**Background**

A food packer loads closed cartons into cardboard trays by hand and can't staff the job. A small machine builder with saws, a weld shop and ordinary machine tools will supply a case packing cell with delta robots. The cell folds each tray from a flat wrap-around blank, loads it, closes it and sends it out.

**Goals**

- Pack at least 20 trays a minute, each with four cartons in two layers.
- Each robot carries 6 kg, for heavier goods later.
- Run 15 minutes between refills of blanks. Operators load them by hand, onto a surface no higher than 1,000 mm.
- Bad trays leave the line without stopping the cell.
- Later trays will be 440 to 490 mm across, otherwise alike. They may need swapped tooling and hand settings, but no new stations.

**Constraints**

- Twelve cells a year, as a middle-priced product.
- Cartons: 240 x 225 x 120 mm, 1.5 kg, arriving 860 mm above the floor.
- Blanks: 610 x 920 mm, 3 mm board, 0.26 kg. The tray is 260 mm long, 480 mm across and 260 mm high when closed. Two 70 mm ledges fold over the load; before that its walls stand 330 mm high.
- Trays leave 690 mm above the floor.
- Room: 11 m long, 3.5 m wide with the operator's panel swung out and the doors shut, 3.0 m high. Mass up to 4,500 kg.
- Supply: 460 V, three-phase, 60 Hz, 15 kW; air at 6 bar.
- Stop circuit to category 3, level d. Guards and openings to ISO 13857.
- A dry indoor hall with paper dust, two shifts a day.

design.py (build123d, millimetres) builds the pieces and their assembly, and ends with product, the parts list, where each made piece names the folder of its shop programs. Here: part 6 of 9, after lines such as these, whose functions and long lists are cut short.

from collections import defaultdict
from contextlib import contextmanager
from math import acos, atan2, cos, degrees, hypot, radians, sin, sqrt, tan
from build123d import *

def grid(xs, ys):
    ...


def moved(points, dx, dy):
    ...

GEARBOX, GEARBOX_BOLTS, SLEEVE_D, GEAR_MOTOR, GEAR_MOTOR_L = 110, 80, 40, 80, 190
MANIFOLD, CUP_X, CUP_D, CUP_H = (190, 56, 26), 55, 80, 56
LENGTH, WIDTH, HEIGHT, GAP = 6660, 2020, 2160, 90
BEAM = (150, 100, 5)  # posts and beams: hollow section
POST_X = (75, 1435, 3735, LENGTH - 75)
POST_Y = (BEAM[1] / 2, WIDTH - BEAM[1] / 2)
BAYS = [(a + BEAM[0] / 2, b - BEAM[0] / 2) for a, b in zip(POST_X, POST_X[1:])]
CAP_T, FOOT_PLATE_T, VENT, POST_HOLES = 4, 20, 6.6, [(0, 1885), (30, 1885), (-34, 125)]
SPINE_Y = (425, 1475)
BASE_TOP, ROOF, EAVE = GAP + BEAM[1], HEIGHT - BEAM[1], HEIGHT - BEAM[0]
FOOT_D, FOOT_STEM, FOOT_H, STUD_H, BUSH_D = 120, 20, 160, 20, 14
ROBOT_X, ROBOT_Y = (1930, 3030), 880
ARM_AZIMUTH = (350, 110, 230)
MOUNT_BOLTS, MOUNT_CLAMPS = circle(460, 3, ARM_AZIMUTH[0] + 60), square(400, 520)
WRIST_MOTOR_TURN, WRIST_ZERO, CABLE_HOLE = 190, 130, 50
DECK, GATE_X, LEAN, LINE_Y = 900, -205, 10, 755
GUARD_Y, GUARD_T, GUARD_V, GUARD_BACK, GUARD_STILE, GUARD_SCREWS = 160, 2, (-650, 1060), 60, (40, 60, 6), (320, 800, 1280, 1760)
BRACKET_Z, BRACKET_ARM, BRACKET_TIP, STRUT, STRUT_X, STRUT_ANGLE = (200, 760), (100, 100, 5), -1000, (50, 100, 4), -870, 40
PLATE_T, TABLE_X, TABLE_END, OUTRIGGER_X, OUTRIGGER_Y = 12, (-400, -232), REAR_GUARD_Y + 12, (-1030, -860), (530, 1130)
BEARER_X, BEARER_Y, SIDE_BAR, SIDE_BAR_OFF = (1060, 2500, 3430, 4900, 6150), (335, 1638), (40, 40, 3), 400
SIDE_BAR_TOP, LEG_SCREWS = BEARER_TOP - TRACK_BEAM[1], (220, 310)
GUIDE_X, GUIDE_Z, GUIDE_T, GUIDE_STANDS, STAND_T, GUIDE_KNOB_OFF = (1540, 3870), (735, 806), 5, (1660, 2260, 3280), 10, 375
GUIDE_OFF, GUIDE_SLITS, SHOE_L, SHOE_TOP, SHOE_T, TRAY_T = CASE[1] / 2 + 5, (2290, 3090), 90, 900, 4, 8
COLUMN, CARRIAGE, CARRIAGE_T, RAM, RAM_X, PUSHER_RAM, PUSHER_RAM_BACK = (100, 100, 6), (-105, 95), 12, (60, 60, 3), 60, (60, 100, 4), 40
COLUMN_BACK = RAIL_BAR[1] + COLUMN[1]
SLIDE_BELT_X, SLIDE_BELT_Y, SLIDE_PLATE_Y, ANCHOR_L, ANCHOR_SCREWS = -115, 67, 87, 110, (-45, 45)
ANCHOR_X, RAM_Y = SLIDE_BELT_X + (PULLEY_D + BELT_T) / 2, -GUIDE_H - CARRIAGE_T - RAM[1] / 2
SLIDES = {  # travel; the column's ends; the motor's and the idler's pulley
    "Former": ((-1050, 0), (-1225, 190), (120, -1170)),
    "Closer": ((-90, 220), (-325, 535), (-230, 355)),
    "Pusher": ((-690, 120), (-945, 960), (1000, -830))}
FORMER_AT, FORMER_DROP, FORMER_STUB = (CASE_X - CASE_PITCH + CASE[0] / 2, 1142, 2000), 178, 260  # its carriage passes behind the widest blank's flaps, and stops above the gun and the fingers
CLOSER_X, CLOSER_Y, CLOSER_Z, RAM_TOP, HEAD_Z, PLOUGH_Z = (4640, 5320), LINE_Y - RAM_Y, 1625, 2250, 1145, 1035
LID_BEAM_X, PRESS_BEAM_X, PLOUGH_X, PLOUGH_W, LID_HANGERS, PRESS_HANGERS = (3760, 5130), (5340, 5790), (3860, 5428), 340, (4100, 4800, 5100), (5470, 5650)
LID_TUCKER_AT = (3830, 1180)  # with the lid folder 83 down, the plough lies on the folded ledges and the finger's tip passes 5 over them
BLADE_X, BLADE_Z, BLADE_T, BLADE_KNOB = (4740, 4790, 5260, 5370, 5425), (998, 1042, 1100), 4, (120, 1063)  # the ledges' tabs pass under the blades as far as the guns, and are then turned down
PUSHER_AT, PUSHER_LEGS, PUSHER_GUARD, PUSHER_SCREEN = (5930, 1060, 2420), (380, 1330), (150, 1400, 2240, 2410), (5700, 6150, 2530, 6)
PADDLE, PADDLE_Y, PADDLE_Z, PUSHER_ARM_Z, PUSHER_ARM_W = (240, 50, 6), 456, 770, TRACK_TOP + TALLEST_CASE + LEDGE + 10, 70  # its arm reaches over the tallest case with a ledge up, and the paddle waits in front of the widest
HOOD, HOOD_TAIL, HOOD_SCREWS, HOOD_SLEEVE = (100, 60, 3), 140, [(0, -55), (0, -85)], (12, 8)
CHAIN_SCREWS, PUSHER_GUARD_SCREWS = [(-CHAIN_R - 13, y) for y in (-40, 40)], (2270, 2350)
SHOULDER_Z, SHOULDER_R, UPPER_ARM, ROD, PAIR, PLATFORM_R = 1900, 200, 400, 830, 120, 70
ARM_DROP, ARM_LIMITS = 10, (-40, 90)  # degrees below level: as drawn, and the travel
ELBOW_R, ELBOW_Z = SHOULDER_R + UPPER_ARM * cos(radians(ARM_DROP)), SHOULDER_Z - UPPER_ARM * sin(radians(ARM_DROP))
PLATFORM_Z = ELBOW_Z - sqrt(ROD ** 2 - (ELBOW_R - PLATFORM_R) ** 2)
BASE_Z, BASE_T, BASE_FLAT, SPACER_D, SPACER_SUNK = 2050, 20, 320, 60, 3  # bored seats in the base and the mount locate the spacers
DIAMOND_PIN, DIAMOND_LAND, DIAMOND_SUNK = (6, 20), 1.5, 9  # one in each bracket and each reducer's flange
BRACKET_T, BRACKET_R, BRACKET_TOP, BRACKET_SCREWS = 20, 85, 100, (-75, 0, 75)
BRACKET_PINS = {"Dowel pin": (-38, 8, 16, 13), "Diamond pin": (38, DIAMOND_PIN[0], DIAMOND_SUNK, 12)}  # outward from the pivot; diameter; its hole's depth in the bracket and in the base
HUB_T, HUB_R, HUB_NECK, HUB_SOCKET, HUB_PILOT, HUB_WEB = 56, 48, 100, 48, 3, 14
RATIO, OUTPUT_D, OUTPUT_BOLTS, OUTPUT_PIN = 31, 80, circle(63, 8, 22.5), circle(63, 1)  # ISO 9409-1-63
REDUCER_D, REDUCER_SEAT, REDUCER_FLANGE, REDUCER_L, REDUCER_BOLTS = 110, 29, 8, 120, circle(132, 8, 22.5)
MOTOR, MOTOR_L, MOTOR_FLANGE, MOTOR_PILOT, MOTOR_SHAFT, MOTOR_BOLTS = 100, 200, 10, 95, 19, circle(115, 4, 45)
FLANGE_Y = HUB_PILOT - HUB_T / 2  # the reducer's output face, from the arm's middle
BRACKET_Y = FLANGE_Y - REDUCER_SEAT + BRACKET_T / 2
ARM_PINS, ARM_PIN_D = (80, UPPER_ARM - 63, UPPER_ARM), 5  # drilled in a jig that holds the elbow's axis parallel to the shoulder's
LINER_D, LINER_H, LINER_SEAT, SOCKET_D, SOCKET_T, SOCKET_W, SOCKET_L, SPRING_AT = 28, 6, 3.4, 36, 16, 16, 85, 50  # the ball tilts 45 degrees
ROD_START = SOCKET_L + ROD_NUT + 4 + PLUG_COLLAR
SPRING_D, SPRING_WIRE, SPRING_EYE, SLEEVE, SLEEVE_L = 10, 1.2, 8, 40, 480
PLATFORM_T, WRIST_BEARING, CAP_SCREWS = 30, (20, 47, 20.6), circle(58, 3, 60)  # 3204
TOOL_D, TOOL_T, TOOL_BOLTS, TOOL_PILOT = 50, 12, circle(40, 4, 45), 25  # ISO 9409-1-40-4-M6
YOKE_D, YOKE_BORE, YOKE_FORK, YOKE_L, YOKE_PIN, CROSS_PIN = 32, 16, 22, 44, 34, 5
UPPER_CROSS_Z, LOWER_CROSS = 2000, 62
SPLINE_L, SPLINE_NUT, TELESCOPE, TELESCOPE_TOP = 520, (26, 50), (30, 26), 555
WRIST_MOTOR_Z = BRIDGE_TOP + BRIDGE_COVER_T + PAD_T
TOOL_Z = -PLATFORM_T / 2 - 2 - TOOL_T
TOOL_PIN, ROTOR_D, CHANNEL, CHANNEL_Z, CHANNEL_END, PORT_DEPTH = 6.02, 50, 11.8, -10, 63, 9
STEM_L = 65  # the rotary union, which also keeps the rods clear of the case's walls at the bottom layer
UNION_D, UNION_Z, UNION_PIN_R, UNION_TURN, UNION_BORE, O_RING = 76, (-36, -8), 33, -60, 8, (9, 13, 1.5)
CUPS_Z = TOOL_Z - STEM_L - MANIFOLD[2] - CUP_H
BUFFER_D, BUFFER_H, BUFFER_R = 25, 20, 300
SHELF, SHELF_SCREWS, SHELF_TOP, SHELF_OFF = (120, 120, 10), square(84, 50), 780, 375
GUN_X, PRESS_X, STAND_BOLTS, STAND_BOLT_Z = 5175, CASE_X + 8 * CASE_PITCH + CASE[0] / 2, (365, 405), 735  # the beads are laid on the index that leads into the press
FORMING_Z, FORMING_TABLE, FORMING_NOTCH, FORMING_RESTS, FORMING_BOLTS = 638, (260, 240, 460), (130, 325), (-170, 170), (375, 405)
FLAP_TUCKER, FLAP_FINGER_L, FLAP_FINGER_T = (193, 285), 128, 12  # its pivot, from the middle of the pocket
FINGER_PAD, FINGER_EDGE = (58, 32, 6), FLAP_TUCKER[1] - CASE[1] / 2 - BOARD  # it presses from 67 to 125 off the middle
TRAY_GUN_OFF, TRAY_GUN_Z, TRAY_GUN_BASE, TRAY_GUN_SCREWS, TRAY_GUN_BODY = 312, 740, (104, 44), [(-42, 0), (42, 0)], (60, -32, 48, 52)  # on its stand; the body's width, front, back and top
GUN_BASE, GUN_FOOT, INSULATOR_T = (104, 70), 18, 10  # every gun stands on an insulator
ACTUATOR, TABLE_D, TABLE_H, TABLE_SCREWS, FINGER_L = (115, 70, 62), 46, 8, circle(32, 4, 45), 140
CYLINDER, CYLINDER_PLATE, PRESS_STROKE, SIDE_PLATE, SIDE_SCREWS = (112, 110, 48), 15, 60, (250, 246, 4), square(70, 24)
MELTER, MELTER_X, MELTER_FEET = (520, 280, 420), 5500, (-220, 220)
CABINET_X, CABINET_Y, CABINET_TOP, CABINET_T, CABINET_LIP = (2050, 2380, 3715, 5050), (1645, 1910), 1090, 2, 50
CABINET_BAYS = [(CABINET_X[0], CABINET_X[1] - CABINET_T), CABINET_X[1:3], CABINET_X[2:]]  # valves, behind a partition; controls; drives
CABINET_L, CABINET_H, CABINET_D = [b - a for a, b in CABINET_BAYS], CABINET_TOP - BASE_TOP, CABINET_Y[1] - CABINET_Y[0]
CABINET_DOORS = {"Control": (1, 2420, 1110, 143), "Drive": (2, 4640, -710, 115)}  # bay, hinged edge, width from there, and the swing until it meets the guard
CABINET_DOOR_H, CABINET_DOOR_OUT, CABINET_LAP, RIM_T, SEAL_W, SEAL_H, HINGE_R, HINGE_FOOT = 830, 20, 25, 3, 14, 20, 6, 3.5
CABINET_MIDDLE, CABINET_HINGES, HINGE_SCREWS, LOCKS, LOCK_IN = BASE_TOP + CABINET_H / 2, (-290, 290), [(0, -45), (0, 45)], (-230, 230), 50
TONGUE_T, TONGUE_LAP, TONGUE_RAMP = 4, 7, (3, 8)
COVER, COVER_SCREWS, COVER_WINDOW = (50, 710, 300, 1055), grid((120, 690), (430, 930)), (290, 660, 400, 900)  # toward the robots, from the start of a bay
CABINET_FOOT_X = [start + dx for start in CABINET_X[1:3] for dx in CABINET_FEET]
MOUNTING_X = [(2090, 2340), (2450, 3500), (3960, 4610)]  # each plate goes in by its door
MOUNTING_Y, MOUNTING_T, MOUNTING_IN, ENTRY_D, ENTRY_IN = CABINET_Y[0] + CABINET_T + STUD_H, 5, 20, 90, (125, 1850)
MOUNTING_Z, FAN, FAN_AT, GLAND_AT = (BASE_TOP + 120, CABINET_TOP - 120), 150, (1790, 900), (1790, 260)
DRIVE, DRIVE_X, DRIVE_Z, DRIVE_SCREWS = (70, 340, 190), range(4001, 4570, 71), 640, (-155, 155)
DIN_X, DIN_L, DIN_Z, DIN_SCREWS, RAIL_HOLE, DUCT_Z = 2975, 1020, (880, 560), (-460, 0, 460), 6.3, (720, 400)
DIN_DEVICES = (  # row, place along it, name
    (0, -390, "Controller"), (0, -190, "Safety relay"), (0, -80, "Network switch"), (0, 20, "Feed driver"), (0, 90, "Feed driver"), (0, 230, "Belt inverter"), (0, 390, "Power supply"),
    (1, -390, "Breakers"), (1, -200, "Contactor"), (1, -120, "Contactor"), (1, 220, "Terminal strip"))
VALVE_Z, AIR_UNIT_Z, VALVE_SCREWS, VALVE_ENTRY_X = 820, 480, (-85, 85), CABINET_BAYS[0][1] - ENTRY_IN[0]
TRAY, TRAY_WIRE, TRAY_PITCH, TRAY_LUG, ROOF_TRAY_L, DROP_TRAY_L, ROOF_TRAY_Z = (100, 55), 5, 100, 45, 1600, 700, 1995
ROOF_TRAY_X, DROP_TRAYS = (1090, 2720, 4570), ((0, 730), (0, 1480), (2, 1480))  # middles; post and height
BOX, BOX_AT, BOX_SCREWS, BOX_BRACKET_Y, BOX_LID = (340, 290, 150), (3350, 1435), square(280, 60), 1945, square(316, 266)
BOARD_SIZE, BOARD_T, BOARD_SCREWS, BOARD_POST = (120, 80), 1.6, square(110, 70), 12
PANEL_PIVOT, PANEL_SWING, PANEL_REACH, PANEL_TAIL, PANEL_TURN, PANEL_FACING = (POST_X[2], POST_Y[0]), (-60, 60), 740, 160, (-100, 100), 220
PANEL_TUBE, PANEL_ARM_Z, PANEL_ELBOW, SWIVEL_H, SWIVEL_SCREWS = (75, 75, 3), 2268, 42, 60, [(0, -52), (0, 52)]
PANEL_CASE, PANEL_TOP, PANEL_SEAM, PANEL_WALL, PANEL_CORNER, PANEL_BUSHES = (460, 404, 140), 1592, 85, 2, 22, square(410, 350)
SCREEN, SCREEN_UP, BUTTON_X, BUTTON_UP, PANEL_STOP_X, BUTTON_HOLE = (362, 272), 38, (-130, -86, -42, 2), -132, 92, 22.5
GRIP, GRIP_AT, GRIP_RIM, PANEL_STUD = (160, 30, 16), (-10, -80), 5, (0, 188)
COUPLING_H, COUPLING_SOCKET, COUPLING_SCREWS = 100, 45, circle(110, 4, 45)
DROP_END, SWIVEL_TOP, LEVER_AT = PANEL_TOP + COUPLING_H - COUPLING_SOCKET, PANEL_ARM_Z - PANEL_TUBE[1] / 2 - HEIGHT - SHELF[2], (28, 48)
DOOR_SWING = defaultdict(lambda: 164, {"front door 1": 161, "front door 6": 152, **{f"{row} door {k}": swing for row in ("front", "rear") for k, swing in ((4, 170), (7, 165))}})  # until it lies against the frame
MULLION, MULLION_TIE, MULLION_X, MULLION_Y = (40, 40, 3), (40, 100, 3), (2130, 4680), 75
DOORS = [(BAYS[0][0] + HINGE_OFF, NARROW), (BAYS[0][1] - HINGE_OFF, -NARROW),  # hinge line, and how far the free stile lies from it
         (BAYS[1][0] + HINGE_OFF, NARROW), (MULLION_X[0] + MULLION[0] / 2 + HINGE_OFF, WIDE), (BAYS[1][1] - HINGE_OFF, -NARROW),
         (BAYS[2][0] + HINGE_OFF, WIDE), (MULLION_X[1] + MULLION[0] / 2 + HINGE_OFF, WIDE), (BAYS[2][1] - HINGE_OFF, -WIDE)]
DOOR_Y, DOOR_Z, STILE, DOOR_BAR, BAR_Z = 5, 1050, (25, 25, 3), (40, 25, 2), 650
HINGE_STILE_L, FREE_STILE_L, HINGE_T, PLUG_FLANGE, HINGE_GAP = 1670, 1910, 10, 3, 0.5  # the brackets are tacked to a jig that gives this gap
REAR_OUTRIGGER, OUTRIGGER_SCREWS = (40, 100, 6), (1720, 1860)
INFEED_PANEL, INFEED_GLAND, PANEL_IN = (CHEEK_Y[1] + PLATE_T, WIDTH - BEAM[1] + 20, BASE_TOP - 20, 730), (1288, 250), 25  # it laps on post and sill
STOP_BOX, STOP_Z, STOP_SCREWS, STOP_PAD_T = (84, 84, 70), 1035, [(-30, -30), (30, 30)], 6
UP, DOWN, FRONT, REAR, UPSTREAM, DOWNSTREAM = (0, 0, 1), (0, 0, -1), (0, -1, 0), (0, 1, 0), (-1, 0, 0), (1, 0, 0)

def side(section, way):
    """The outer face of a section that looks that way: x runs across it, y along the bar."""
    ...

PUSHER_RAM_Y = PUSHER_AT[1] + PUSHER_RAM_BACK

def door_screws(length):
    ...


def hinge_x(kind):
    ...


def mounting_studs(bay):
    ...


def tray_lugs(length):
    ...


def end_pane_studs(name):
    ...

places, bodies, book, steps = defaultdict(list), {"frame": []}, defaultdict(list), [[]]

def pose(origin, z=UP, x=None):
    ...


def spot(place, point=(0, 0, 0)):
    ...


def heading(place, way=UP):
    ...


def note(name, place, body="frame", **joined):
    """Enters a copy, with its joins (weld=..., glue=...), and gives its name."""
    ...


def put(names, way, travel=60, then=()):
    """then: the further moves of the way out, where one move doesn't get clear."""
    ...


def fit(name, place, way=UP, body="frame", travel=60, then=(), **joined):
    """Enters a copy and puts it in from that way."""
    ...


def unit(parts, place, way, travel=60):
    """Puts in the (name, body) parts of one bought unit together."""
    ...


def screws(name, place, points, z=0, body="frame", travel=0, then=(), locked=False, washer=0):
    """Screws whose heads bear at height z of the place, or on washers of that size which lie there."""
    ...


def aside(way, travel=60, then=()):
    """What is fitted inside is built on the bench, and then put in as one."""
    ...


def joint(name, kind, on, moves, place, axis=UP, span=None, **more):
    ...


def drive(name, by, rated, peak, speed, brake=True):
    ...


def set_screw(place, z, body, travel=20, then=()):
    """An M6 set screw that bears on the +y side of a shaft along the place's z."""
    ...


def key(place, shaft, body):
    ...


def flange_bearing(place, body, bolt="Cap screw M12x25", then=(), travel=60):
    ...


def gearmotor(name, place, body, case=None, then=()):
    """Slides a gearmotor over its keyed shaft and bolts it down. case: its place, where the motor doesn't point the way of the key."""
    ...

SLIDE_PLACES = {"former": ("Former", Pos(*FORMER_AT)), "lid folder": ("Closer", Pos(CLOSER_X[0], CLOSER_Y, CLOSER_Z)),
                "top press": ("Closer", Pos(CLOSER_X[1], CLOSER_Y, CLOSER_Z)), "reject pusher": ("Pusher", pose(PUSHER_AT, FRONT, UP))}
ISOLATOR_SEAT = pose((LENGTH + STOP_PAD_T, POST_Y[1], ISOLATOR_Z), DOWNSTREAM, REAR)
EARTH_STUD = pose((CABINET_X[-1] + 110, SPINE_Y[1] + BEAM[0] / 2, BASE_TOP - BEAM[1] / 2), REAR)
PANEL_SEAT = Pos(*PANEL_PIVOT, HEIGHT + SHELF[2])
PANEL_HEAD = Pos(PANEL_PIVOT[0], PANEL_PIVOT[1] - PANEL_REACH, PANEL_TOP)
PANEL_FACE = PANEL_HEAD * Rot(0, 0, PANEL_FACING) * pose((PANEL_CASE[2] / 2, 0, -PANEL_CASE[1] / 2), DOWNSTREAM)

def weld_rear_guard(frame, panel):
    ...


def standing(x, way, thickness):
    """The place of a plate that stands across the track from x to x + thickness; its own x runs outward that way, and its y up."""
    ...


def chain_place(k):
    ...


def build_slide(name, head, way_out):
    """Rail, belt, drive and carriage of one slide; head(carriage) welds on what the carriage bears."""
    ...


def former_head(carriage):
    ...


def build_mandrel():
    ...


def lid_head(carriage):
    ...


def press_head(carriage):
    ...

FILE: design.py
def pusher_head(carriage):
    """It pushes a bad case out of its pocket to the rear, onto the roller lane, and comes back while the track stands."""
    x, name = PUSHER_AT[0] - RAM_Y, "reject pusher"
    ram = fit("Pusher ram", Pos(x, PUSHER_RAM_Y, PUSHER_ARM_Z), DOWNSTREAM, name, weld=carriage)
    arm = fit("Pusher arm", pose((x - PLATE_T / 2, 0, 0), DOWNSTREAM), FRONT, name, weld=ram)
    fit("Pusher paddle", pose((x - PUSHER_RAM[0] / 2 + 8, PADDLE_Y, PADDLE_Z), FRONT), REAR, name, weld=arm)


def build_blades():
    for way in (FRONT, REAR):
        with aside(way, 200):
            blade = fit("Tab blade", pose((0, LINE_Y + way[1] * GUIDE_OFF + BLADE_T * (way == REAR), 0), FRONT), body="lid folder")
            for x in LID_HANGERS[1:]:
                fit("Blade arm", standing(x + STAND_T / 2, way, 6), -Vector(way), "lid folder", weld=blade)
        for x in LID_HANGERS[1:]:
            fit("Blue knob", pose((x + STAND_T / 2 + 6, LINE_Y + way[1] * BLADE_KNOB[0], BLADE_KNOB[1]), DOWNSTREAM), DOWNSTREAM, "lid folder", 20, [(0, 0, 100)])


def build_slides():
    through_roof = [(0, -350, 0), (260, 0, 0), (0, 0, 1800)]
    for name, head, way_out in zip(SLIDE_PLACES, (former_head, lid_head, press_head, pusher_head), ((), through_roof, [(0, -380, 0), through_roof[2]], ())):
        build_slide(name, head, way_out)
    build_mandrel()
    build_blades()
    seat = SLIDE_PLACES["reject pusher"][1] * pose((SLIDE_BELT_X, SLIDE_PLATE_Y, SLIDES["Pusher"][2][0]), FRONT)
    with aside(heading(seat), 70):
        hood = fit("Pulley hood", seat)
        wall = fit("Hood side", seat * Pos(0, 0, HOOD[1]), heading(seat), weld=hood)
        for p in HOOD_SCREWS:
            fit("Hood sleeve", seat * Pos(*p), heading(seat, DOWN), weld=wall)
    screws("Cap screw M6x70", seat, HOOD_SCREWS, HOOD[1] + HOOD[2])
    for k, name in enumerate(("lid folder", "top press")):
        end = Pos(CLOSER_X[k] + RAM_X - RAM[0] / 2, LINE_Y, RAM_TOP)
        put([note("Cable chain", chain_place(k)), note("Cable chain end", end, name)], UP, 200)
        screws("Cap screw M6x25", chain_place(k), CHAIN_SCREWS, 12, locked=True)
        screws("Button screw M6x16", end * pose((RAM[2], 0, -25), DOWNSTREAM), [(-15, 0), (15, 0)], body=name, travel=75, locked=True)
    guard = pose((PUSHER_AT[0] - COLUMN_BACK - PLATE_T - 2, 0, 0), DOWNSTREAM)
    fit("Pusher guard", guard, UPSTREAM)
    screws("Button screw M6x12", guard * Rot(180, 0, 0), [(y, -z) for y, z in grid(PUSHER_LEGS, PUSHER_GUARD_SCREWS)])


def build_gripper(place, body, screw, end):
    """Two cups on a manifold that hangs under the place. end: the fitting or the plug in its end."""
    under = place * pose((0, 0, -MANIFOLD[2]), DOWN)
    with aside(heading(under)):
        manifold = fit("Cup manifold", place, body=body)
        fit("O-ring", place, heading(place), body, 5)
    screws(screw, under, TOOL_BOLTS, body=body, locked=True)
    for x in (-CUP_X, CUP_X):
        unit([("Suction cup fitting", body), ("Suction cup bellows", body)], place * Pos(x, 0, -MANIFOLD[2]), heading(under), 12)
    port = place * pose((MANIFOLD[0] / 2, 0, CHANNEL_Z), DOWNSTREAM)
    fit(end, port, heading(port), body, 12)
    return manifold


def build_shoulder(axis, name):
    """Bracket, reducer, motor and upper arm; axis has x outward and y along the pivot."""
    arm, rotor = f"{name} arm", f"{name} rotor"
    gear = axis * pose((0, FLANGE_Y, 0), REAR, UPSTREAM)
    back, motor = gear * Rot(0, 180, 0), gear * Pos(0, 0, -REDUCER_L)
    base = axis * Pos(0, BRACKET_Y, BASE_Z - SHOULDER_Z)
    with aside(DOWN):
        bracket = fit("Shoulder bracket", gear * Pos(0, 0, -REDUCER_SEAT))
        for pin, (x, _, sunk, _) in BRACKET_PINS.items():
            fit(pin, base * Pos(x, 0, -sunk), press=bracket)
        reducer = unit([("Shoulder reducer housing", "frame"), ("Shoulder reducer output", arm), ("Shoulder reducer input", rotor)], gear, heading(back))
        screws("Cap screw M6x25", back, REDUCER_BOLTS, REDUCER_SEAT + REDUCER_FLANGE, locked=True)
        servo = unit([("Shoulder motor case", "frame"), ("Shoulder motor rotor", rotor)], motor, heading(back))
        book["joins"].append([servo[1], reducer[2], "press"])  # the reducer's slit hub clamps it, by a screw inside the unit
        screws("Cap screw M8x25", back, MOTOR_BOLTS, REDUCER_L + MOTOR_FLANGE)
    screws("Cap screw M10x40", base, [(x, 0) for x in BRACKET_SCREWS], BASE_T)
    link = axis * Rot(0, ARM_DROP, 0)
    outward, flange = heading(link, DOWNSTREAM), link * pose((0, FLANGE_Y, 0), REAR)
    places["Shoulder reducer output"][-1] = flange
    fit("Diamond pin", flange * Pos(*OUTPUT_PIN[0], -DIAMOND_SUNK), heading(gear), arm, 12, press=reducer[1])
    with aside(heading(gear), 20):
        hub = fit("Arm hub", link * pose((0, 0, 0), REAR), body=arm)
        pipe = fit("Arm tube", link * pose((HUB_NECK - HUB_SOCKET, 0, 0), DOWNSTREAM, DOWN), outward, arm, glue=hub)
        cap = fit("Elbow cap", link * pose((UPPER_ARM, 0, 0), DOWNSTREAM, DOWN), outward, arm, glue=pipe)
        axle = fit("Elbow pin", link * pose((UPPER_ARM, 0, 0), REAR, DOWN), heading(gear), arm, 70, glue=cap)
        for pin, x, way, held in zip(("Hub", "Elbow", "Elbow"), ARM_PINS, (REAR, REAR, UP), ([hub, pipe], [pipe, cap], [cap, axle])):
            fit(f"{pin} spring pin", link * pose((x, 0, 0), way), heading(link, way), arm, press=held)
    screws("Cap screw M6x25", flange, OUTPUT_BOLTS, HUB_WEB, arm, 70, locked=True)
    fit("Rubber buffer", axis * pose((BUFFER_R - SHOULDER_R, 0, BASE_Z - SHOULDER_Z), DOWN), DOWN, travel=12)
    joint(name, "hinge", "frame", arm, axis, REAR, [limit - ARM_DROP for limit in ARM_LIMITS])  # one arm alone goes down to 70 degrees; the controller bars poses where links meet
    joint(rotor, "hinge", "frame", rotor, axis * Pos(0, FLANGE_Y - REDUCER_L, 0), REAR)
    book["couples"].append({"follows": rotor, "drive": name, "ratio": RATIO, "between": [reducer[2], reducer[1]], "unit": True})
    drive(name, servo, 140, 300, 550)
    return arm


def rod_eyes(radial, way):
    """The places of a rod's two sockets; radial has x along the arm and stands on the floor under the robot."""
    upper, lower = (Vector(r, way[1] * PAIR / 2, z) for r, z in ((ELBOW_R, ELBOW_Z), (PLATFORM_R, PLATFORM_Z)))
    return [radial * pose(upper, way, lower - upper), radial * pose(lower, way, upper - lower)]


def build_rod(radial, way, rod, arm, platform, sleeve=False):
    eyes = rod_eyes(radial, way)
    with aside(heading(radial, way), 25):
        pipe = fit("Rod tube", eyes[0] * pose((ROD_START, 0, 0), DOWNSTREAM), body=rod)
        if sleeve:
            fit("Hose sleeve", eyes[0] * pose((ROD_START + 60, 0, 0), DOWNSTREAM), heading(eyes[0], UPSTREAM), rod, 560, clamp=pipe)
        for eye, owner in zip(eyes, (arm, platform)):
            outward, inward = heading(eye, UPSTREAM), heading(eye, DOWN)
            fit("Rod plug", eye * pose((ROD_START, 0, 0), DOWNSTREAM), outward, rod, 40, glue=pipe)
            fit("Rod lock nut", eye * pose((SOCKET_L, 0, 0), DOWNSTREAM), outward, rod, 30)
            cup = fit("Ball socket", eye, outward, rod, 30)
            fit("Ball liner", eye, inward, rod, 20, press=cup)
            fit("Ball stud", eye, inward, owner, 20)  # screwed home by its hexagon socket, with thread lock
            fit("Ball liner", eye * Rot(180, 0, 0), inward, rod, 50, press=cup, stake=cup)
            fit("Spring post", eye * pose((SPRING_AT, 0, -SOCKET_T / 2), DOWN), inward, rod, 15)
    joint(f"{rod} elbow", "ball", arm, rod, eyes[0], DOWNSTREAM)
    book["loops"].append({"between": [rod, platform], "at": spot(eyes[1]), "axis": heading(eyes[1]), "type": "ball"})


def tie_rods(radial, pair):
    for right, left in zip(rod_eyes(radial, FRONT), rod_eyes(radial, REAR)):
        spring = note("Tie spring", right * Pos(SPRING_AT, 0, -PAIR / 2), f"{pair} right rod")
        steps[-1].append({"put": [spring], "in_place": "opened"})
        ends = [[f"{pair} {hand} rod", spot(eye, (SPRING_AT, 0, -SOCKET_T / 2 - SPRING_EYE))] for hand, eye in (("right", right), ("left", left))]
        book["springs"].append({"copy": spring, "from": ends[0], "to": ends[1]})


def universal_joint(place, upper, cross, lower):
    """The upper yoke's pins lie along x and the lower yoke's along y."""
    return [note("Universal joint yoke", place, upper), note("Universal joint cross", place, cross), note("Universal joint yoke", place * pose((0, 0, 0), DOWN, REAR), lower)]


def cross_pin(yoke, body, then=()):
    place = places["Universal joint yoke"][int(yoke.rpartition("-")[2]) - 1] * pose((0, 0, YOKE_PIN), REAR)
    fit("Spring pin", place, heading(place), body, 35, then, press=yoke)


def build_wrist(name, centre, upper, lower):
    """The platform with its tool spindle, and the telescope that turns it. Gives the yoke that takes the wrist shaft."""
    platform, shaft, spline, telescope, tool = (f"{name} {part}" for part in ("platform", "wrist shaft", "spline", "telescope", "tool"))
    star = fit("Platform", centre, body=platform)
    spindle = fit("Tool spindle", lower * Pos(0, 0, -LOWER_CROSS) * Rot(0, 0, 90), DOWN, tool)
    outer, inner = unit([("Wrist bearing outer ring", platform), ("Wrist bearing inner ring", tool)], centre * Pos(0, 0, PLATFORM_T / 2 - WRIST_BEARING[2]), UP)
    book["joins"] += [[outer, star, "press"], [inner, spindle, "press"]]
    fit("Bearing cap", centre * Pos(0, 0, PLATFORM_T / 2), body=platform)
    screws("Button screw M4x10", centre, CAP_SCREWS, PLATFORM_T / 2 + 2, platform, locked=True)
    fit("Spindle shim", centre * Pos(0, 0, PLATFORM_T / 2), body=tool)
    low = universal_joint(lower, telescope, f"{name} lower cross", tool)
    put(low, UP, 30)
    cross_pin(low[2], tool)
    plug = fit("Telescope plug", lower, body=telescope)
    cross_pin(low[0], telescope)
    pipe = fit("Telescope tube", lower * Pos(0, 0, YOKE_L + 4), body=telescope, glue=plug)
    put([note("Spline shaft", upper * Pos(0, 0, -YOKE_FORK - 1) * Rot(0, 0, 90), spline), note("Spline nut", lower * Pos(0, 0, TELESCOPE_TOP), telescope, glue=pipe)], UP, 420)
    high = universal_joint(upper, shaft, f"{name} upper cross", spline)
    put(high, UP, 30)
    cross_pin(high[2], spline)
    closed = TELESCOPE_TOP - (UPPER_CROSS_Z - PLATFORM_Z - LOWER_CROSS - YOKE_L)
    joint(f"{name} wrist", "hinge", "frame", shaft, Pos(*spot(upper)[:2], WRIST_MOTOR_Z), UP, (-180, 180))
    joint(f"{name} upper cross x", "hinge", shaft, f"{name} upper cross", upper, DOWNSTREAM)
    joint(f"{name} upper cross y", "hinge", f"{name} upper cross", spline, upper, REAR)
    joint(f"{name} telescope", "slide", spline, telescope, lower * Pos(0, 0, TELESCOPE_TOP), DOWN, (round(closed), round(closed + SPLINE_L + YOKE_FORK + 1 - YOKE_L - SPLINE_NUT[1])))
    joint(f"{name} lower cross x", "hinge", telescope, f"{name} lower cross", lower, DOWNSTREAM)
    joint(f"{name} lower cross y", "hinge", f"{name} lower cross", tool, lower, REAR)
    joint(f"{name} tool bearing", "hinge", tool, platform, centre)
    return high[0]


def build_robot(x, name):
    """It is built on a stand, and lifted in through the widest door."""
    floor, platform, shaft = Pos(x, ROBOT_Y, 0), f"{name} platform", f"{name} wrist shaft"
    plate_at, turned_to, radials = floor * Pos(0, 0, BASE_Z), floor * Rot(0, 0, WRIST_ZERO), [floor * Rot(0, 0, a) for a in ARM_AZIMUTH]
    with aside(DOWN, 130, [(ROBOT_X[1] - x, 0, 0)] * (x < ROBOT_X[1]) + [(0, -500, 0), (0, 0, -70), (0, -1300, 0)]):
        fit("Delta base", plate_at)
        arms = [build_shoulder(radial * Pos(SHOULDER_R, 0, SHOULDER_Z), f"{name} shoulder {k + 1}") for k, radial in enumerate(radials)]
        flange_bearing(plate_at * Pos(0, 0, BASE_T), shaft, "Cap screw M12x30")
        for p in MOUNT_BOLTS:
            fit("Base spacer", plate_at * Pos(*p, BASE_T - SPACER_SUNK))
        for k, radial in enumerate(radials):
            pair = f"{name} pair {k + 1}"
            build_rod(radial, FRONT, f"{pair} right rod", arms[k], platform, sleeve=not k)
            if not k:
                with aside(heading(radial, REAR), 20):
                    yoke = build_wrist(name, radial * Pos(0, 0, PLATFORM_Z), turned_to * Pos(0, 0, UPPER_CROSS_Z), turned_to * Pos(0, 0, PLATFORM_Z + LOWER_CROSS) * Rot(0, 0, 90))
            build_rod(radial, REAR, f"{pair} left rod", arms[k], platform)
            tie_rods(radial, pair)
    flange = turned_to * Pos(0, 0, PLATFORM_Z + TOOL_Z) * Rot(0, 0, 180)
    put([note("Rotary union rotor", flange, f"{name} tool"), note("Rotary union stator", radials[0] * Pos(0, 0, PLATFORM_Z + TOOL_Z) * Rot(0, 0, UNION_TURN), platform)], DOWN, 25)
    manifold = build_gripper(flange * Pos(0, 0, -STEM_L), f"{name} tool", "Cap screw M6x100", "Blanking plug")
    for p in MOUNT_BOLTS:
        screws("Cap screw M16x140", plate_at * pose((*p, 0), DOWN), [(0, 0)], travel=370, then=[(-130, 0, 0)] * (p[0] < 0) + [(0, 1200 if p[1] > 0 else -1200, 0)])
    axle = fit("Wrist shaft", turned_to * Pos(0, 0, UPPER_CROSS_Z), UP, shaft, 400)
    cross_pin(yoke, shaft, [(0, 0, -450)])
    set_screw(plate_at, BASE_T + 31.5, shaft, then=[(0, 480, 0), (0, 0, -400), (0, 1000, 0)])
    key(turned_to * Pos(0, 0, WRIST_MOTOR_Z + GEARBOX / 2), axle, shaft)
    motor = gearmotor("Wrist", turned_to * Pos(0, 0, WRIST_MOTOR_Z), shaft, floor * Pos(0, 0, WRIST_MOTOR_Z) * Rot(0, 0, WRIST_MOTOR_TURN))
    drive(f"{name} wrist", motor, 12, 30, 1400)
    book["tools"].append({"on": manifold, "at": spot(floor, (0, 0, PLATFORM_Z + CUPS_Z + CUP_H)), "payload_kg": 6})


def shelf_place(x, way):
    """On a station's shelf, with y toward the cases."""
    return Pos(x, LINE_Y + way[1] * SHELF_OFF, SHELF_TOP) * Rot(0, 0, 180 * (way == REAR))

def lid_tucker_place():
    return pose((LID_TUCKER_AT[0], LINE_Y - RAM[0] / 2 - SHELF[2], LID_TUCKER_AT[1]), FRONT)


def table_place(way):
    """On a forming table, with y outward."""
    return Pos(FORMER_AT[0], LINE_Y, FORMING_Z) * Rot(0, 0, 180 * (way == FRONT))


def flap_tuckers():
    """Each one's name, place, and the axis that it swings about."""
    for (way, row), hand in grid(((FRONT, "front"), (REAR, "rear")), (-1, 1)):
        yield f"{row} tucker" if hand * way[1] < 0 else f"{row} leading tucker", table_place(way) * Pos(hand * FLAP_TUCKER[0], FLAP_TUCKER[1], 0), (0, 0, hand)


def outrigger(frame, x):
    return fit("Rear outrigger", pose((x, WIDTH - MULLION_Y - MULLION[1] / 2, GAP + MULLION_TIE[1] / 2), FRONT), REAR, travel=20, weld=frame["spine", bay_of(x), 1])


def weld_stations(frame):
    for dx, way in grid(FORMING_RESTS, (FRONT, REAR)):
        fit("Table rest", standing(FORMER_AT[0] + dx - FOOT_PLATE_T / 2, way, FOOT_PLATE_T), weld=frame["side bar", way])
    for x, way in grid((GUN_X, PRESS_X), (FRONT, REAR)):
        fit("Station stand", standing(x + STAND_T / 2, way, STAND_T), weld=frame["side bar", way])
    for dx in MELTER_FEET:
        outrigger(frame, MELTER_X + dx)


def build_tucker(name, place, on, piece, thickness, rest, swing, then=()):
    up, table = heading(place), place * Pos(0, 0, ACTUATOR[2] + TABLE_H + 0.2) * Rot(0, 0, rest)
    actuator = [note("Rotary actuator body", place, on), note("Rotary actuator table", place, name)]
    put(actuator, up, then=then)
    screws("Cap screw M6x70", place, SHELF_SCREWS, ACTUATOR[2], on)
    seat = table if swing == UP else table * Pos(0, 0, thickness) * Rot(180, 0, 0)
    if piece == "Flap finger":
        with aside(up):
            finger = fit(piece, seat, up, name)
            face = swing[2] * (FINGER_EDGE - FINGER_PAD[2] / 2) + FINGER_PAD[2] / 2
            fit("Finger pad", table * pose((FLAP_FINGER_L - 2 - FINGER_PAD[0] / 2, face, thickness), FRONT), up, name, weld=finger)
    else:
        fit(piece, seat, up, name, then=then)
    screws("Cap screw M5x18" if thickness == FLAP_FINGER_T else "Button screw M5x12", table, TABLE_SCREWS, thickness, name, locked=True)
    joint(name, "hinge", on, name, place, swing, (0, 90))
    drive(name, actuator, 6, 6, 400, False)


def build_forming_tables():
    """The shoe turns the floor's flap up, the gun lays two beads of 45 on it as it slides down, and the fingers fold the walls' flaps onto them. They stay shut until the case has moved off."""
    for way in (FRONT, REAR):
        top = table_place(way)
        seat = top * Pos(0, TRAY_GUN_OFF, TRAY_GUN_Z - FORMING_Z)
        with aside(UP, 10, [Vector(way) * -45, (-20, 0, 0), (0, 0, 190), Vector(way) * -200]):
            table = fit("Forming table", top * Pos(0, 0, -SHELF[2]))
            fit("Forming shoe", standing(FORMER_AT[0] - SHOE_L / 2, way, SHOE_L), weld=table)
            fit("Tray gun stand", top * pose((0, TRAY_GUN_OFF + FOOT_PLATE_T / 2, 0), FRONT), weld=table)
            fit("Gun insulator", seat)
            fit("Tray gun", seat * Pos(0, 0, INSULATOR_T))
            screws("Cap screw M6x40", seat, TRAY_GUN_SCREWS, INSULATOR_T + GUN_FOOT, locked=True)
        screws("Cap screw M8x25", top, grid(FORMING_RESTS, FORMING_BOLTS), washer=8)
    for name, place, swing in flap_tuckers():
        build_tucker(name, place, "frame", "Flap finger", FLAP_FINGER_T, 90, swing)


def build_stations():
    for way, row in ((FRONT, "front"), (REAR, "rear")):
        clear = [Vector(way) * 100, (-250, 0, 0)]
        for x in (GUN_X, PRESS_X):
            with aside(UP, 60, clear):
                bracket = fit("Shelf bracket", standing(x - STAND_T / 2, way, STAND_T))
                fit("Station shelf", shelf_place(x, way) * Pos(0, 0, -SHELF[2]), weld=bracket)
            screws("Button screw M8x20", pose((x - STAND_T / 2, LINE_Y, STAND_BOLT_Z), UPSTREAM), [(way[1] * off, 0) for off in STAND_BOLTS], then=[(-150, 0, 0)], washer=8)
        gun = shelf_place(GUN_X, way) * Pos(0, 0, INSULATOR_T)
        for y in sorted({y for _, y in SHELF_SCREWS}):
            fit("Gun insulator", shelf_place(GUN_X, way) * Pos(0, y, 0), then=clear)
        fit("Glue gun", gun, then=clear)
        screws("Cap screw M6x40", gun, SHELF_SCREWS, GUN_FOOT, travel=130, locked=True)
        seat, name = shelf_place(PRESS_X, way), f"{row} side press"
        face = seat * pose((0, CYLINDER[1] / 2 + CYLINDER_PLATE, CYLINDER[2] / 2), REAR)
        with aside(UP, 110, [Vector(way) * 1000]):
            cylinder = unit([("Guided cylinder body", "frame"), ("Guided cylinder slide", name)], seat, UP)
            platen = fit("Side press plate", face, heading(face), name)
            screws("Button screw M6x16", face, SIDE_SCREWS, SIDE_PLATE[2], name, locked=True)
            fit("Press pad", face * Pos(0, 0, SIDE_PLATE[2]), heading(face), name, glue=platen)
        screws("Button screw M6x60", seat, SHELF_SCREWS, CYLINDER[2], travel=130)
        joint(name, "slide", "frame", name, face, UP, (0, PRESS_STROKE))
        drive(name, cylinder, 480, 480, 300, False)
    build_tucker("lid tucker", lid_tucker_place(), "lid folder", "Tucker finger", 5, 180, UP, [(200, 0, 0), (0, -LINE_Y, 0)])


def tray_places():
    """Each tray's name, length, place and the member that carries it."""
    for x, j in grid(ROOF_TRAY_X, (0, 1)):
        yield "Roof tray", ROOF_TRAY_L, Pos(x, WIDTH - BEAM[1] - STUD_H if j else BEAM[1] + STUD_H, ROOF_TRAY_Z) * Rot(0, 0, 180 * j), lambda at, j=j: ("eave", bay_of(at[0]), j)
    for i, z in DROP_TRAYS:
        hand = -1 if i else 1
        yield "Drop tray", DROP_TRAY_L, pose((POST_X[i] + hand * (BEAM[0] / 2 + STUD_H), WIDTH - BEAM[1] - 32, z), REAR, (0, 0, hand)), lambda at, i=i: ("post", i, 1)


def tray_seats(length, place):
    return [place * pose((x, -STUD_H, TRAY_LUG - 4), REAR) for x in tray_lugs(length)]


def box_place():
    return pose((BOX_AT[0], BOX_BRACKET_Y - STUD_H, BOX_AT[1]), FRONT)


def weld_electrics(frame):
    for x in CABINET_FOOT_X:
        outrigger(frame, x)
    for _, length, place, member in tray_places():
        for seat in tray_seats(length, place):
            fit("Weld bush", seat, heading(seat), weld=frame[member(spot(seat))])
    fit("Stop pad", ISOLATOR_SEAT * Pos(0, 0, -STOP_PAD_T), DOWNSTREAM, weld=frame["post", 3, 1])
    fit("Weld bush", EARTH_STUD, REAR, weld=frame["spine", 2, 1])
    bracket = fit("Box bracket", pose((0, BOX_BRACKET_Y + 6, 0), FRONT), FRONT, weld=frame["post", 2, 1])
    for p in BOX_SCREWS:
        fit("Weld bush", box_place() * Pos(*p, -STUD_H), FRONT, weld=bracket)


def on_plate(x, z):
    """A place on a mounting plate, with y up and z toward the door."""
    return pose((x, MOUNTING_Y + MOUNTING_T, z), REAR, UPSTREAM)


def fit_valves():
    for name, z in (("Valve bank", VALVE_Z), ("Air unit", AIR_UNIT_Z)):
        place = on_plate(sum(CABINET_X[:2]) / 2, z)
        fit(name, place, REAR)
        screws("Cap screw M5x18", place, [(x, 0) for x in VALVE_SCREWS], 8, locked=True)


def fit_controls():
    rails = []
    for name, z, floor in [("Top-hat rail", z, 1) for z in DIN_Z] + [("Wiring duct", z, 2) for z in DUCT_Z]:
        rails.append(fit(name, on_plate(DIN_X, z), REAR))
        screws("Button screw M5x12", on_plate(DIN_X, z), [(x, 0) for x in DIN_SCREWS], floor, travel=70, locked=True)
    for row, x, name in sorted(DIN_DEVICES, reverse=True):  # slid along the rail; in service each clips off to the front
        fit(name, on_plate(DIN_X + x, DIN_Z[row]), UPSTREAM, travel=DIN_L / 2 + x + 250, clamp=rails[row])


def fit_drives():
    for x, name in zip(DRIVE_X, ["Robot controller", "Supply module"] + ["Axis module"] * 7):
        fit(name, on_plate(x, DRIVE_Z), REAR)
        screws("Button screw M5x12", on_plate(x, DRIVE_Z), [(0, y) for y in DRIVE_SCREWS], 4, locked=True)


def cabinet_door_place(kind):
    """At the middle of its hinged edge, on the cabinet's front: x toward its free edge and z outward."""
    _, edge, width, _ = CABINET_DOORS[kind]
    return pose((edge, CABINET_Y[1] + CABINET_T, CABINET_MIDDLE), REAR, (width, 0, 0))


def build_cabinet():
    shell_names, walls, ends = ("Valve cabinet shell", "Cabinet shell", "Cabinet shell"), [], []
    with aside(UP, 5, [(LENGTH, 0, 0)]):
        for bay, (name, (start, end)) in enumerate(zip(shell_names, CABINET_BAYS)):
            if bay < 2:
                walls.append(fit("Cabinet end", pose((start - CABINET_T, 0, 0), DOWNSTREAM), DOWNSTREAM, weld=walls[-1:]))
                ends.append(walls[-1])
            walls.append(fit(name, pose((end, CABINET_Y[1], BASE_TOP), UPSTREAM, FRONT), DOWNSTREAM, weld=walls[-1]))
            for x, z in door_screws(CABINET_L[0]) if not bay else ():
                fit("Nut plate", pose((start + x, CABINET_Y[1] - CABINET_T, BASE_TOP + z), FRONT), FRONT, travel=10, then=[(0, 0, 60 if z < 100 else -60), (0, 100, 0)], weld=walls[-1])
            for x, z in COVER_SCREWS if bay else ():
                fit("Nut plate", pose((start + x, CABINET_Y[0] + CABINET_T, z), REAR, UP), REAR, weld=walls[-1])
            for x, _ in mounting_studs(bay)[::2]:
                fit("Plate bar", Pos(x, MOUNTING_Y - STUD_H / 2, 0), REAR, weld=walls[-1])
        for kind, shell in zip(CABINET_DOORS, walls[-2:]):
            with aside(REAR):
                front = fit(f"{kind} front", pose((0, CABINET_Y[1] + CABINET_T, 0), FRONT), weld=shell)
                for z, (_, dz) in grid(CABINET_HINGES, HINGE_SCREWS):
                    fit("Nut plate", pose((hinge_x(kind), CABINET_Y[1], CABINET_MIDDLE + z + dz), FRONT, UP), FRONT, weld=front)
        ends.append(fit("Cabinet end", pose((CABINET_X[-1], 0, 0), DOWNSTREAM), DOWNSTREAM, weld=walls[-1]))
        for cover in (pose((start, CABINET_Y[0], 0), FRONT) for start in CABINET_X[1:3]):
            fit("Cabinet cover", cover, FRONT)
            screws("Button screw M6x12", cover, COVER_SCREWS, CABINET_T)
        for x in (VALVE_ENTRY_X, *(start + dx for start in CABINET_X[1:3] for dx in (ENTRY_IN[0], CABINET_L[1] - ENTRY_IN[0]))):
            fit("Entry grommet", Pos(x, ENTRY_IN[1], CABINET_TOP))
        for x, way, end, vent in zip((CABINET_X[0] - CABINET_T, CABINET_X[1], CABINET_X[-1] + CABINET_T), (UPSTREAM, DOWNSTREAM, DOWNSTREAM), ends, ("Outlet filter", "Outlet filter", "Filter fan")):
            inside = [(100, 0, 0), (0, 300, 0)] * (x == CABINET_X[1])
            fit(vent, pose((x, *FAN_AT), way), way, travel=70, then=inside, clamp=end)
            fit("Entry grommet", pose((x, *GLAND_AT), way), way, then=[(0, 0, 60), *inside] * bool(inside))
        for bay, (name, fill) in enumerate((("Valve plate", fit_valves), ("Control plate", fit_controls), ("Drive plate", fit_drives))):
            with aside(REAR, 300):
                fit(name, pose((0, MOUNTING_Y + MOUNTING_T, 0), FRONT))
                fill()
            screws("Button screw M6x12", on_plate(0, 0), [(-x, z) for x, z in mounting_studs(bay)])
    for x in MULLION_X[:1] + tuple(CABINET_FOOT_X):
        way_out = next(sum(plate_x) / 2 for plate_x, (start, end) in zip(MOUNTING_X, CABINET_BAYS) if start < x < end) + 60
        screws("Button screw M6x12", Pos(x, 0, BASE_TOP + CABINET_T), grid([0], OUTRIGGER_SCREWS), travel=80, then=[(way_out - x, 0, 0), (0, 600, 0)])
    cover = pose((CABINET_BAYS[0][1], CABINET_Y[1], BASE_TOP), REAR, UPSTREAM)  # there is only air and 24 V behind it
    fit("Valve cabinet door", cover, REAR, travel=6, then=[(-290, 0, 0), (0, 300, 0)])
    screws("Button screw M6x12", cover, door_screws(CABINET_L[0]), CABINET_T)
    for kind in CABINET_DOORS:
        build_cabinet_door(kind)
    unit([("Main switch", "frame"), ("Main switch handle", "frame")], ISOLATOR_SEAT, DOWNSTREAM)
    screws("Cap screw M5x40", ISOLATOR_SEAT, STOP_SCREWS, STOP_BOX[2] / 2, travel=100)
    screws("Button screw M6x12", EARTH_STUD, [(0, 0)], STUD_H)  # the frame's earth; its ring lug is left out
    fit("Melter", Pos(MELTER_X, sum(OUTRIGGER_SCREWS) / 2, BASE_TOP))
    screws("Button screw M6x12", Pos(MELTER_X, 0, BASE_TOP + 5), grid(MELTER_FEET, OUTRIGGER_SCREWS), travel=450)


def door_earth(kind):
    return cabinet_door_place(kind) * pose((100, 0, CABINET_DOOR_OUT - CABINET_T), DOWN)


def build_cabinet_door(kind):
    (_, edge, reach, swing), door, name = CABINET_DOORS[kind], cabinet_door_place(kind), f"{kind.lower()} door"
    width, sheet, hinges = abs(reach), door * pose((0, 0, 0), DOWNSTREAM, REAR), [door * Pos(-HINGE_R, y, 0) for y in CABINET_HINGES]
    free = Vector(heading(door, DOWNSTREAM)) * (TONGUE_LAP + 0.5)
    with aside(heading(door, UPSTREAM), free.length, [(0, TONGUE_T + CABINET_T + 1, 0), free, (0, 300, 0)]):
        pan = fit(f"{kind} door", sheet, body=name)
        rims = [fit("Door rim", sheet * Pos(0, 0, z), FRONT, name, weld=pan) for z in (0, width - RIM_T)]
        fit("Weld bush", door_earth(kind), FRONT, name, weld=pan)
        for hinge in hinges:
            put([note("Cabinet hinge foot", hinge), note("Cabinet hinge barrel", hinge, name, weld=rims[0])], heading(door, UPSTREAM))
        screws("Button screw M6x12", door_earth(kind), [(0, 0)], STUD_H, name)
        fit(f"{kind} door seal", door * Pos(width / 2, 0, CABINET_DOOR_OUT - CABINET_T - SEAL_H), FRONT, name, glue=pan)
        for k, y in enumerate(LOCKS):
            lock, cam = door * Pos(width - LOCK_IN, y, CABINET_DOOR_OUT), f"{name} lock {k + 1}"
            parts, back = [note("Door lock body", lock, name, clamp=pan), note("Door lock spindle", lock, cam)], lock * Pos(0, 0, -CABINET_DOOR_OUT - CABINET_T - TONGUE_T)
            put(parts, REAR)
            fit("Door lock tongue", back, FRONT, cam, 10)
            screws("Button screw M5x12", back * Rot(180, 0, 0), [(0, 0)], body=cam, locked=True)
            joint(cam, "hinge", name, cam, lock, UP, (0, 90), holds_by=parts)
    for hinge in hinges:
        screws("Button screw M6x12", hinge, HINGE_SCREWS, HINGE_FOOT)
    guards = [f"rear door {k + 1}" for k, (hinge, leaf) in enumerate(DOORS) if min(hinge, hinge + leaf) < max(edge, edge + reach) and max(hinge, hinge + leaf) > min(edge, edge + reach)]
    joint(name, "hinge", "frame", name, door * Pos(-HINGE_R, 0, CABINET_DOOR_OUT), FRONT, (0, swing), after={**{guard: DOOR_SWING[guard] for guard in guards}, **{f"{name} lock {k + 1}": 90 for k in range(len(LOCKS))}})


def sensor_box_place(x):
    return pose((x, SPINE_Y[0] - BRACKET_ARM[1] / 2, BASE_TOP + sum(LEG_SCREWS) / 2), FRONT)


def build_trays():
    for name, length, place, _ in tray_places():
        fit(name, place, heading(place, REAR), travel=3, then=[(LENGTH, 0, 0) if name == "Roof tray" else (0, -80, 0)])
        for seat in tray_seats(length, place):
            screws("Button screw M6x16", seat, [(0, 0)], STUD_H + TRAY_WIRE, travel=130, locked=True)
    for x, way in ((GUARD_BACK - GUARD_STILE[0], UPSTREAM), (GUARD_BACK, DOWNSTREAM)):
        fit("Small grommet", pose((x, BEAM[1] + GUARD_STILE[1] / 2, STOP_Z), way), way, travel=12)
    box = box_place()
    with aside(FRONT):
        fit("Junction box", box)
        fit("Valve driver board", box * Pos(0, 0, 3 + BOARD_POST), FRONT, travel=150)
        screws("Cap screw M3x8", box, BOARD_SCREWS, 3 + BOARD_POST + BOARD_T, travel=150)
    screws("Button screw M6x12", box, BOX_SCREWS, 3, travel=160)
    fit("Junction box lid", box * Pos(0, 0, BOX[2] - 4), FRONT)
    screws("Button screw M5x12", box, BOX_LID, BOX[2], locked=True)
    for x in BEARER_X[0:3:2]:
        fit("Sensor box", sensor_box_place(x), FRONT)
        screws("Cap screw M5x40", sensor_box_place(x), [(0, -45), (0, 45)], 24)


def build_panel():
    (x, y), arm, case = PANEL_PIVOT, "panel arm", "panel"
    out, rear, depth = heading(PANEL_FACE), heading(PANEL_FACE, DOWN), PANEL_CASE[2]
    swivel = unit([("Swivel foot", "frame"), ("Swivel head", arm)], PANEL_SEAT, UP)
    screws("Button screw M6x16", PANEL_SEAT, SHELF_SCREWS, 8, travel=70, locked=True)
    with aside(UP):
        beam = fit("Panel arm", pose((x, y + PANEL_TAIL, PANEL_ARM_Z), FRONT), body=arm)
        for p in moved(SWIVEL_SCREWS, x, y):
            fit("Crush sleeve", Pos(*p, PANEL_ARM_Z - PANEL_TUBE[1] / 2), UP, arm, 80, weld=beam)
        elbow = fit("Panel elbow", pose((x, y - PANEL_REACH + PANEL_ELBOW, PANEL_ARM_Z - PANEL_ELBOW), UP, FRONT), FRONT, arm, weld=beam)
        fit("Panel drop", Pos(x, y - PANEL_REACH, DROP_END), DOWN, arm, weld=elbow)
    screws("Cap screw M6x100", Pos(x, y, PANEL_ARM_Z + PANEL_TUBE[1] / 2), SWIVEL_SCREWS, body=arm, locked=True)
    with aside(DOWN):
        front = fit("Panel front", PANEL_FACE * Pos(0, 0, -PANEL_WALL), body=case)
        fit("Panel hood", PANEL_FACE * Pos(0, PANEL_SEAM, PANEL_WALL - depth), rear, case, weld=front)
        tub = fit("Panel tub", PANEL_FACE * Pos(0, PANEL_SEAM - 2, PANEL_WALL - depth) * Rot(0, 0, 180), rear, case, weld=front)
        for p in PANEL_BUSHES:
            fit("Long weld bush", PANEL_FACE * pose((*p, -PANEL_WALL), DOWN), rear, case, 150, weld=front)
        for way in (UPSTREAM, DOWNSTREAM):
            grip = PANEL_FACE * pose((way[0] * PANEL_CASE[0] / 2, *GRIP_AT), way, REAR)
            fit("Panel grip", grip, heading(grip), case, 20, clamp=tub)
        screws("Button screw M6x12", PANEL_FACE, [PANEL_STUD], body=case)  # the case's earth stud
        fit("Nut M6", PANEL_FACE * pose((*PANEL_STUD, -PANEL_WALL), DOWN), rear, case, 12)
        flange = PANEL_HEAD * Rot(0, 0, PANEL_FACING)
        coupling = [note("Coupling socket", PANEL_HEAD, arm), note("Coupling flange", flange, case)]
        put(coupling, UP)
        fit("Clamp lever", PANEL_HEAD * side((PANEL_TUBE[0] + 8.4,) * 2, UPSTREAM).location * Pos(*LEVER_AT), UPSTREAM, arm, 15)
        screws("Button screw M6x12", flange * pose((0, 0, -PANEL_WALL), DOWN), COUPLING_SCREWS, body=case, then=[Vector(rear) * depth])
        fit("Touch screen", PANEL_FACE * Pos(0, SCREEN_UP, 0), out, case, clamp=front)
        for k, across in enumerate(BUTTON_X):
            fit("Black button" if k else "White button", PANEL_FACE * Pos(across, BUTTON_UP, 0), out, case, clamp=front)
        stop = unit([("Panel stop collar", case), ("Panel stop button", case)], PANEL_FACE * Pos(PANEL_STOP_X, BUTTON_UP, 0), out)
        book["joins"].append([stop[0], front, "clamp"])
        fit("Panel back", PANEL_FACE * Pos(0, 0, -depth), rear, case)
        screws("Button screw M6x12", PANEL_FACE * pose((0, 0, -depth), DOWN), PANEL_BUSHES, body=case)
    for way in (FRONT, REAR):
        screws("Button screw M6x16", PANEL_HEAD * pose((0, 0, COUPLING_H - COUPLING_SOCKET / 2), way), [(0, 0)], PANEL_TUBE[1] / 2 + 4.2, arm, locked=True)
    joint(arm, "hinge", "frame", arm, PANEL_SEAT * Pos(0, 0, SWIVEL_H / 2), UP, PANEL_SWING, holds_by=swivel)
    joint(case, "hinge", arm, case, PANEL_HEAD * Pos(0, 0, 20), UP, PANEL_TURN, holds_by=coupling)


def door_places():
    """Each door's name, row, hinge line, reach and place. The other hand is the same door upside down."""
    for j, row in enumerate(("front", "rear")):
        inward = (REAR, FRONT)[j]
        for k, (hinge, reach) in enumerate(DOORS):
            along = Vector(DOWNSTREAM) * (reach / abs(reach))
            yield f"{row} door {k + 1}", j, hinge, reach, pose((hinge, WIDTH - DOOR_Y if j else DOOR_Y, DOOR_Z), along.cross(Vector(inward)), along)


def lifted(place):
    """The upper pivot's bracket and pin stand clear of the door, which rests on the lower one."""
    return Pos(0, 0, HINGE_GAP * (place.position.Z > DOOR_Z)) * place


def bay_of(x):
    return next(i for i, (start, end) in enumerate(BAYS) if start < x < end)


def weld_guards(frame):
    jambs = {(round(x), j): frame["post", i, j] for i, x in enumerate(POST_X) for j in (0, 1)}
    for x, j in grid(MULLION_X, (0, 1)):
        y, inward = (WIDTH - MULLION_Y, FRONT) if j else (MULLION_Y, REAR)
        jambs[x, j] = fit("Mullion", Pos(x, y, GAP) * Rot(0, 0, 180 * j), DOWN, weld=frame["eave", bay_of(x), j])
        fit(("Mullion tie", "Rear outrigger")[j], pose((x, y + inward[1] * MULLION[1] / 2, GAP + MULLION_TIE[1] / 2), inward), travel=110, weld=[jambs[x, j], frame["spine", bay_of(x), j]])
    for _, j, hinge, _, door in door_places():
        jamb = jambs[min((key for key in jambs if key[1] == j), key=lambda key: abs(key[0] - hinge))]
        for z in (HINGE_STILE_L / 2 + PLUG_FLANGE, -HINGE_STILE_L / 2 - PLUG_FLANGE - HINGE_T):
            fit("Hinge bracket", lifted(door * Pos(0, 0, z)), heading(door, DOWNSTREAM), weld=jamb)
    panel = fit("Infeed panel", pose((-CABINET_T, 0, 0), DOWNSTREAM), UPSTREAM, weld=[frame["post", 0, 1], frame["sill", 0], "Bearing cheek-2"])
    weld_rear_guard(frame, panel)
    for name, i, x, way in end_panes():
        for y, z in end_pane_studs(name):
            fit("Weld bush", pose((x, y, z), way), way, weld=frame["roof", i] if z > ROOF else frame["post", i, POST_Y.index(y)] if y in POST_Y else panel)
    fit("End panel", pose((BAYS[2][1] + PANEL_IN, 0, 0), DOWNSTREAM), UPSTREAM, weld=[frame["post", 3, 0], frame["sill", 3]])
    for place, i, j in stop_places():
        fit("Stop pad", place, heading(place), weld=frame["post", i, j])


def end_panes():
    """Each pane's name, and the posts and face that carry it."""
    return [("Infeed pane", 0, 0, UPSTREAM), ("Outfeed pane", 3, LENGTH, DOWNSTREAM), ("Outfeed skirt", 3, LENGTH, DOWNSTREAM)]


def stop_places():
    return [(pose((0, POST_Y[0], STOP_Z), UPSTREAM), 0, 0), (pose((0, POST_Y[1], STOP_Z), UPSTREAM), 0, 1), (pose((LENGTH, POST_Y[0], STOP_Z), DOWNSTREAM), 3, 0)]
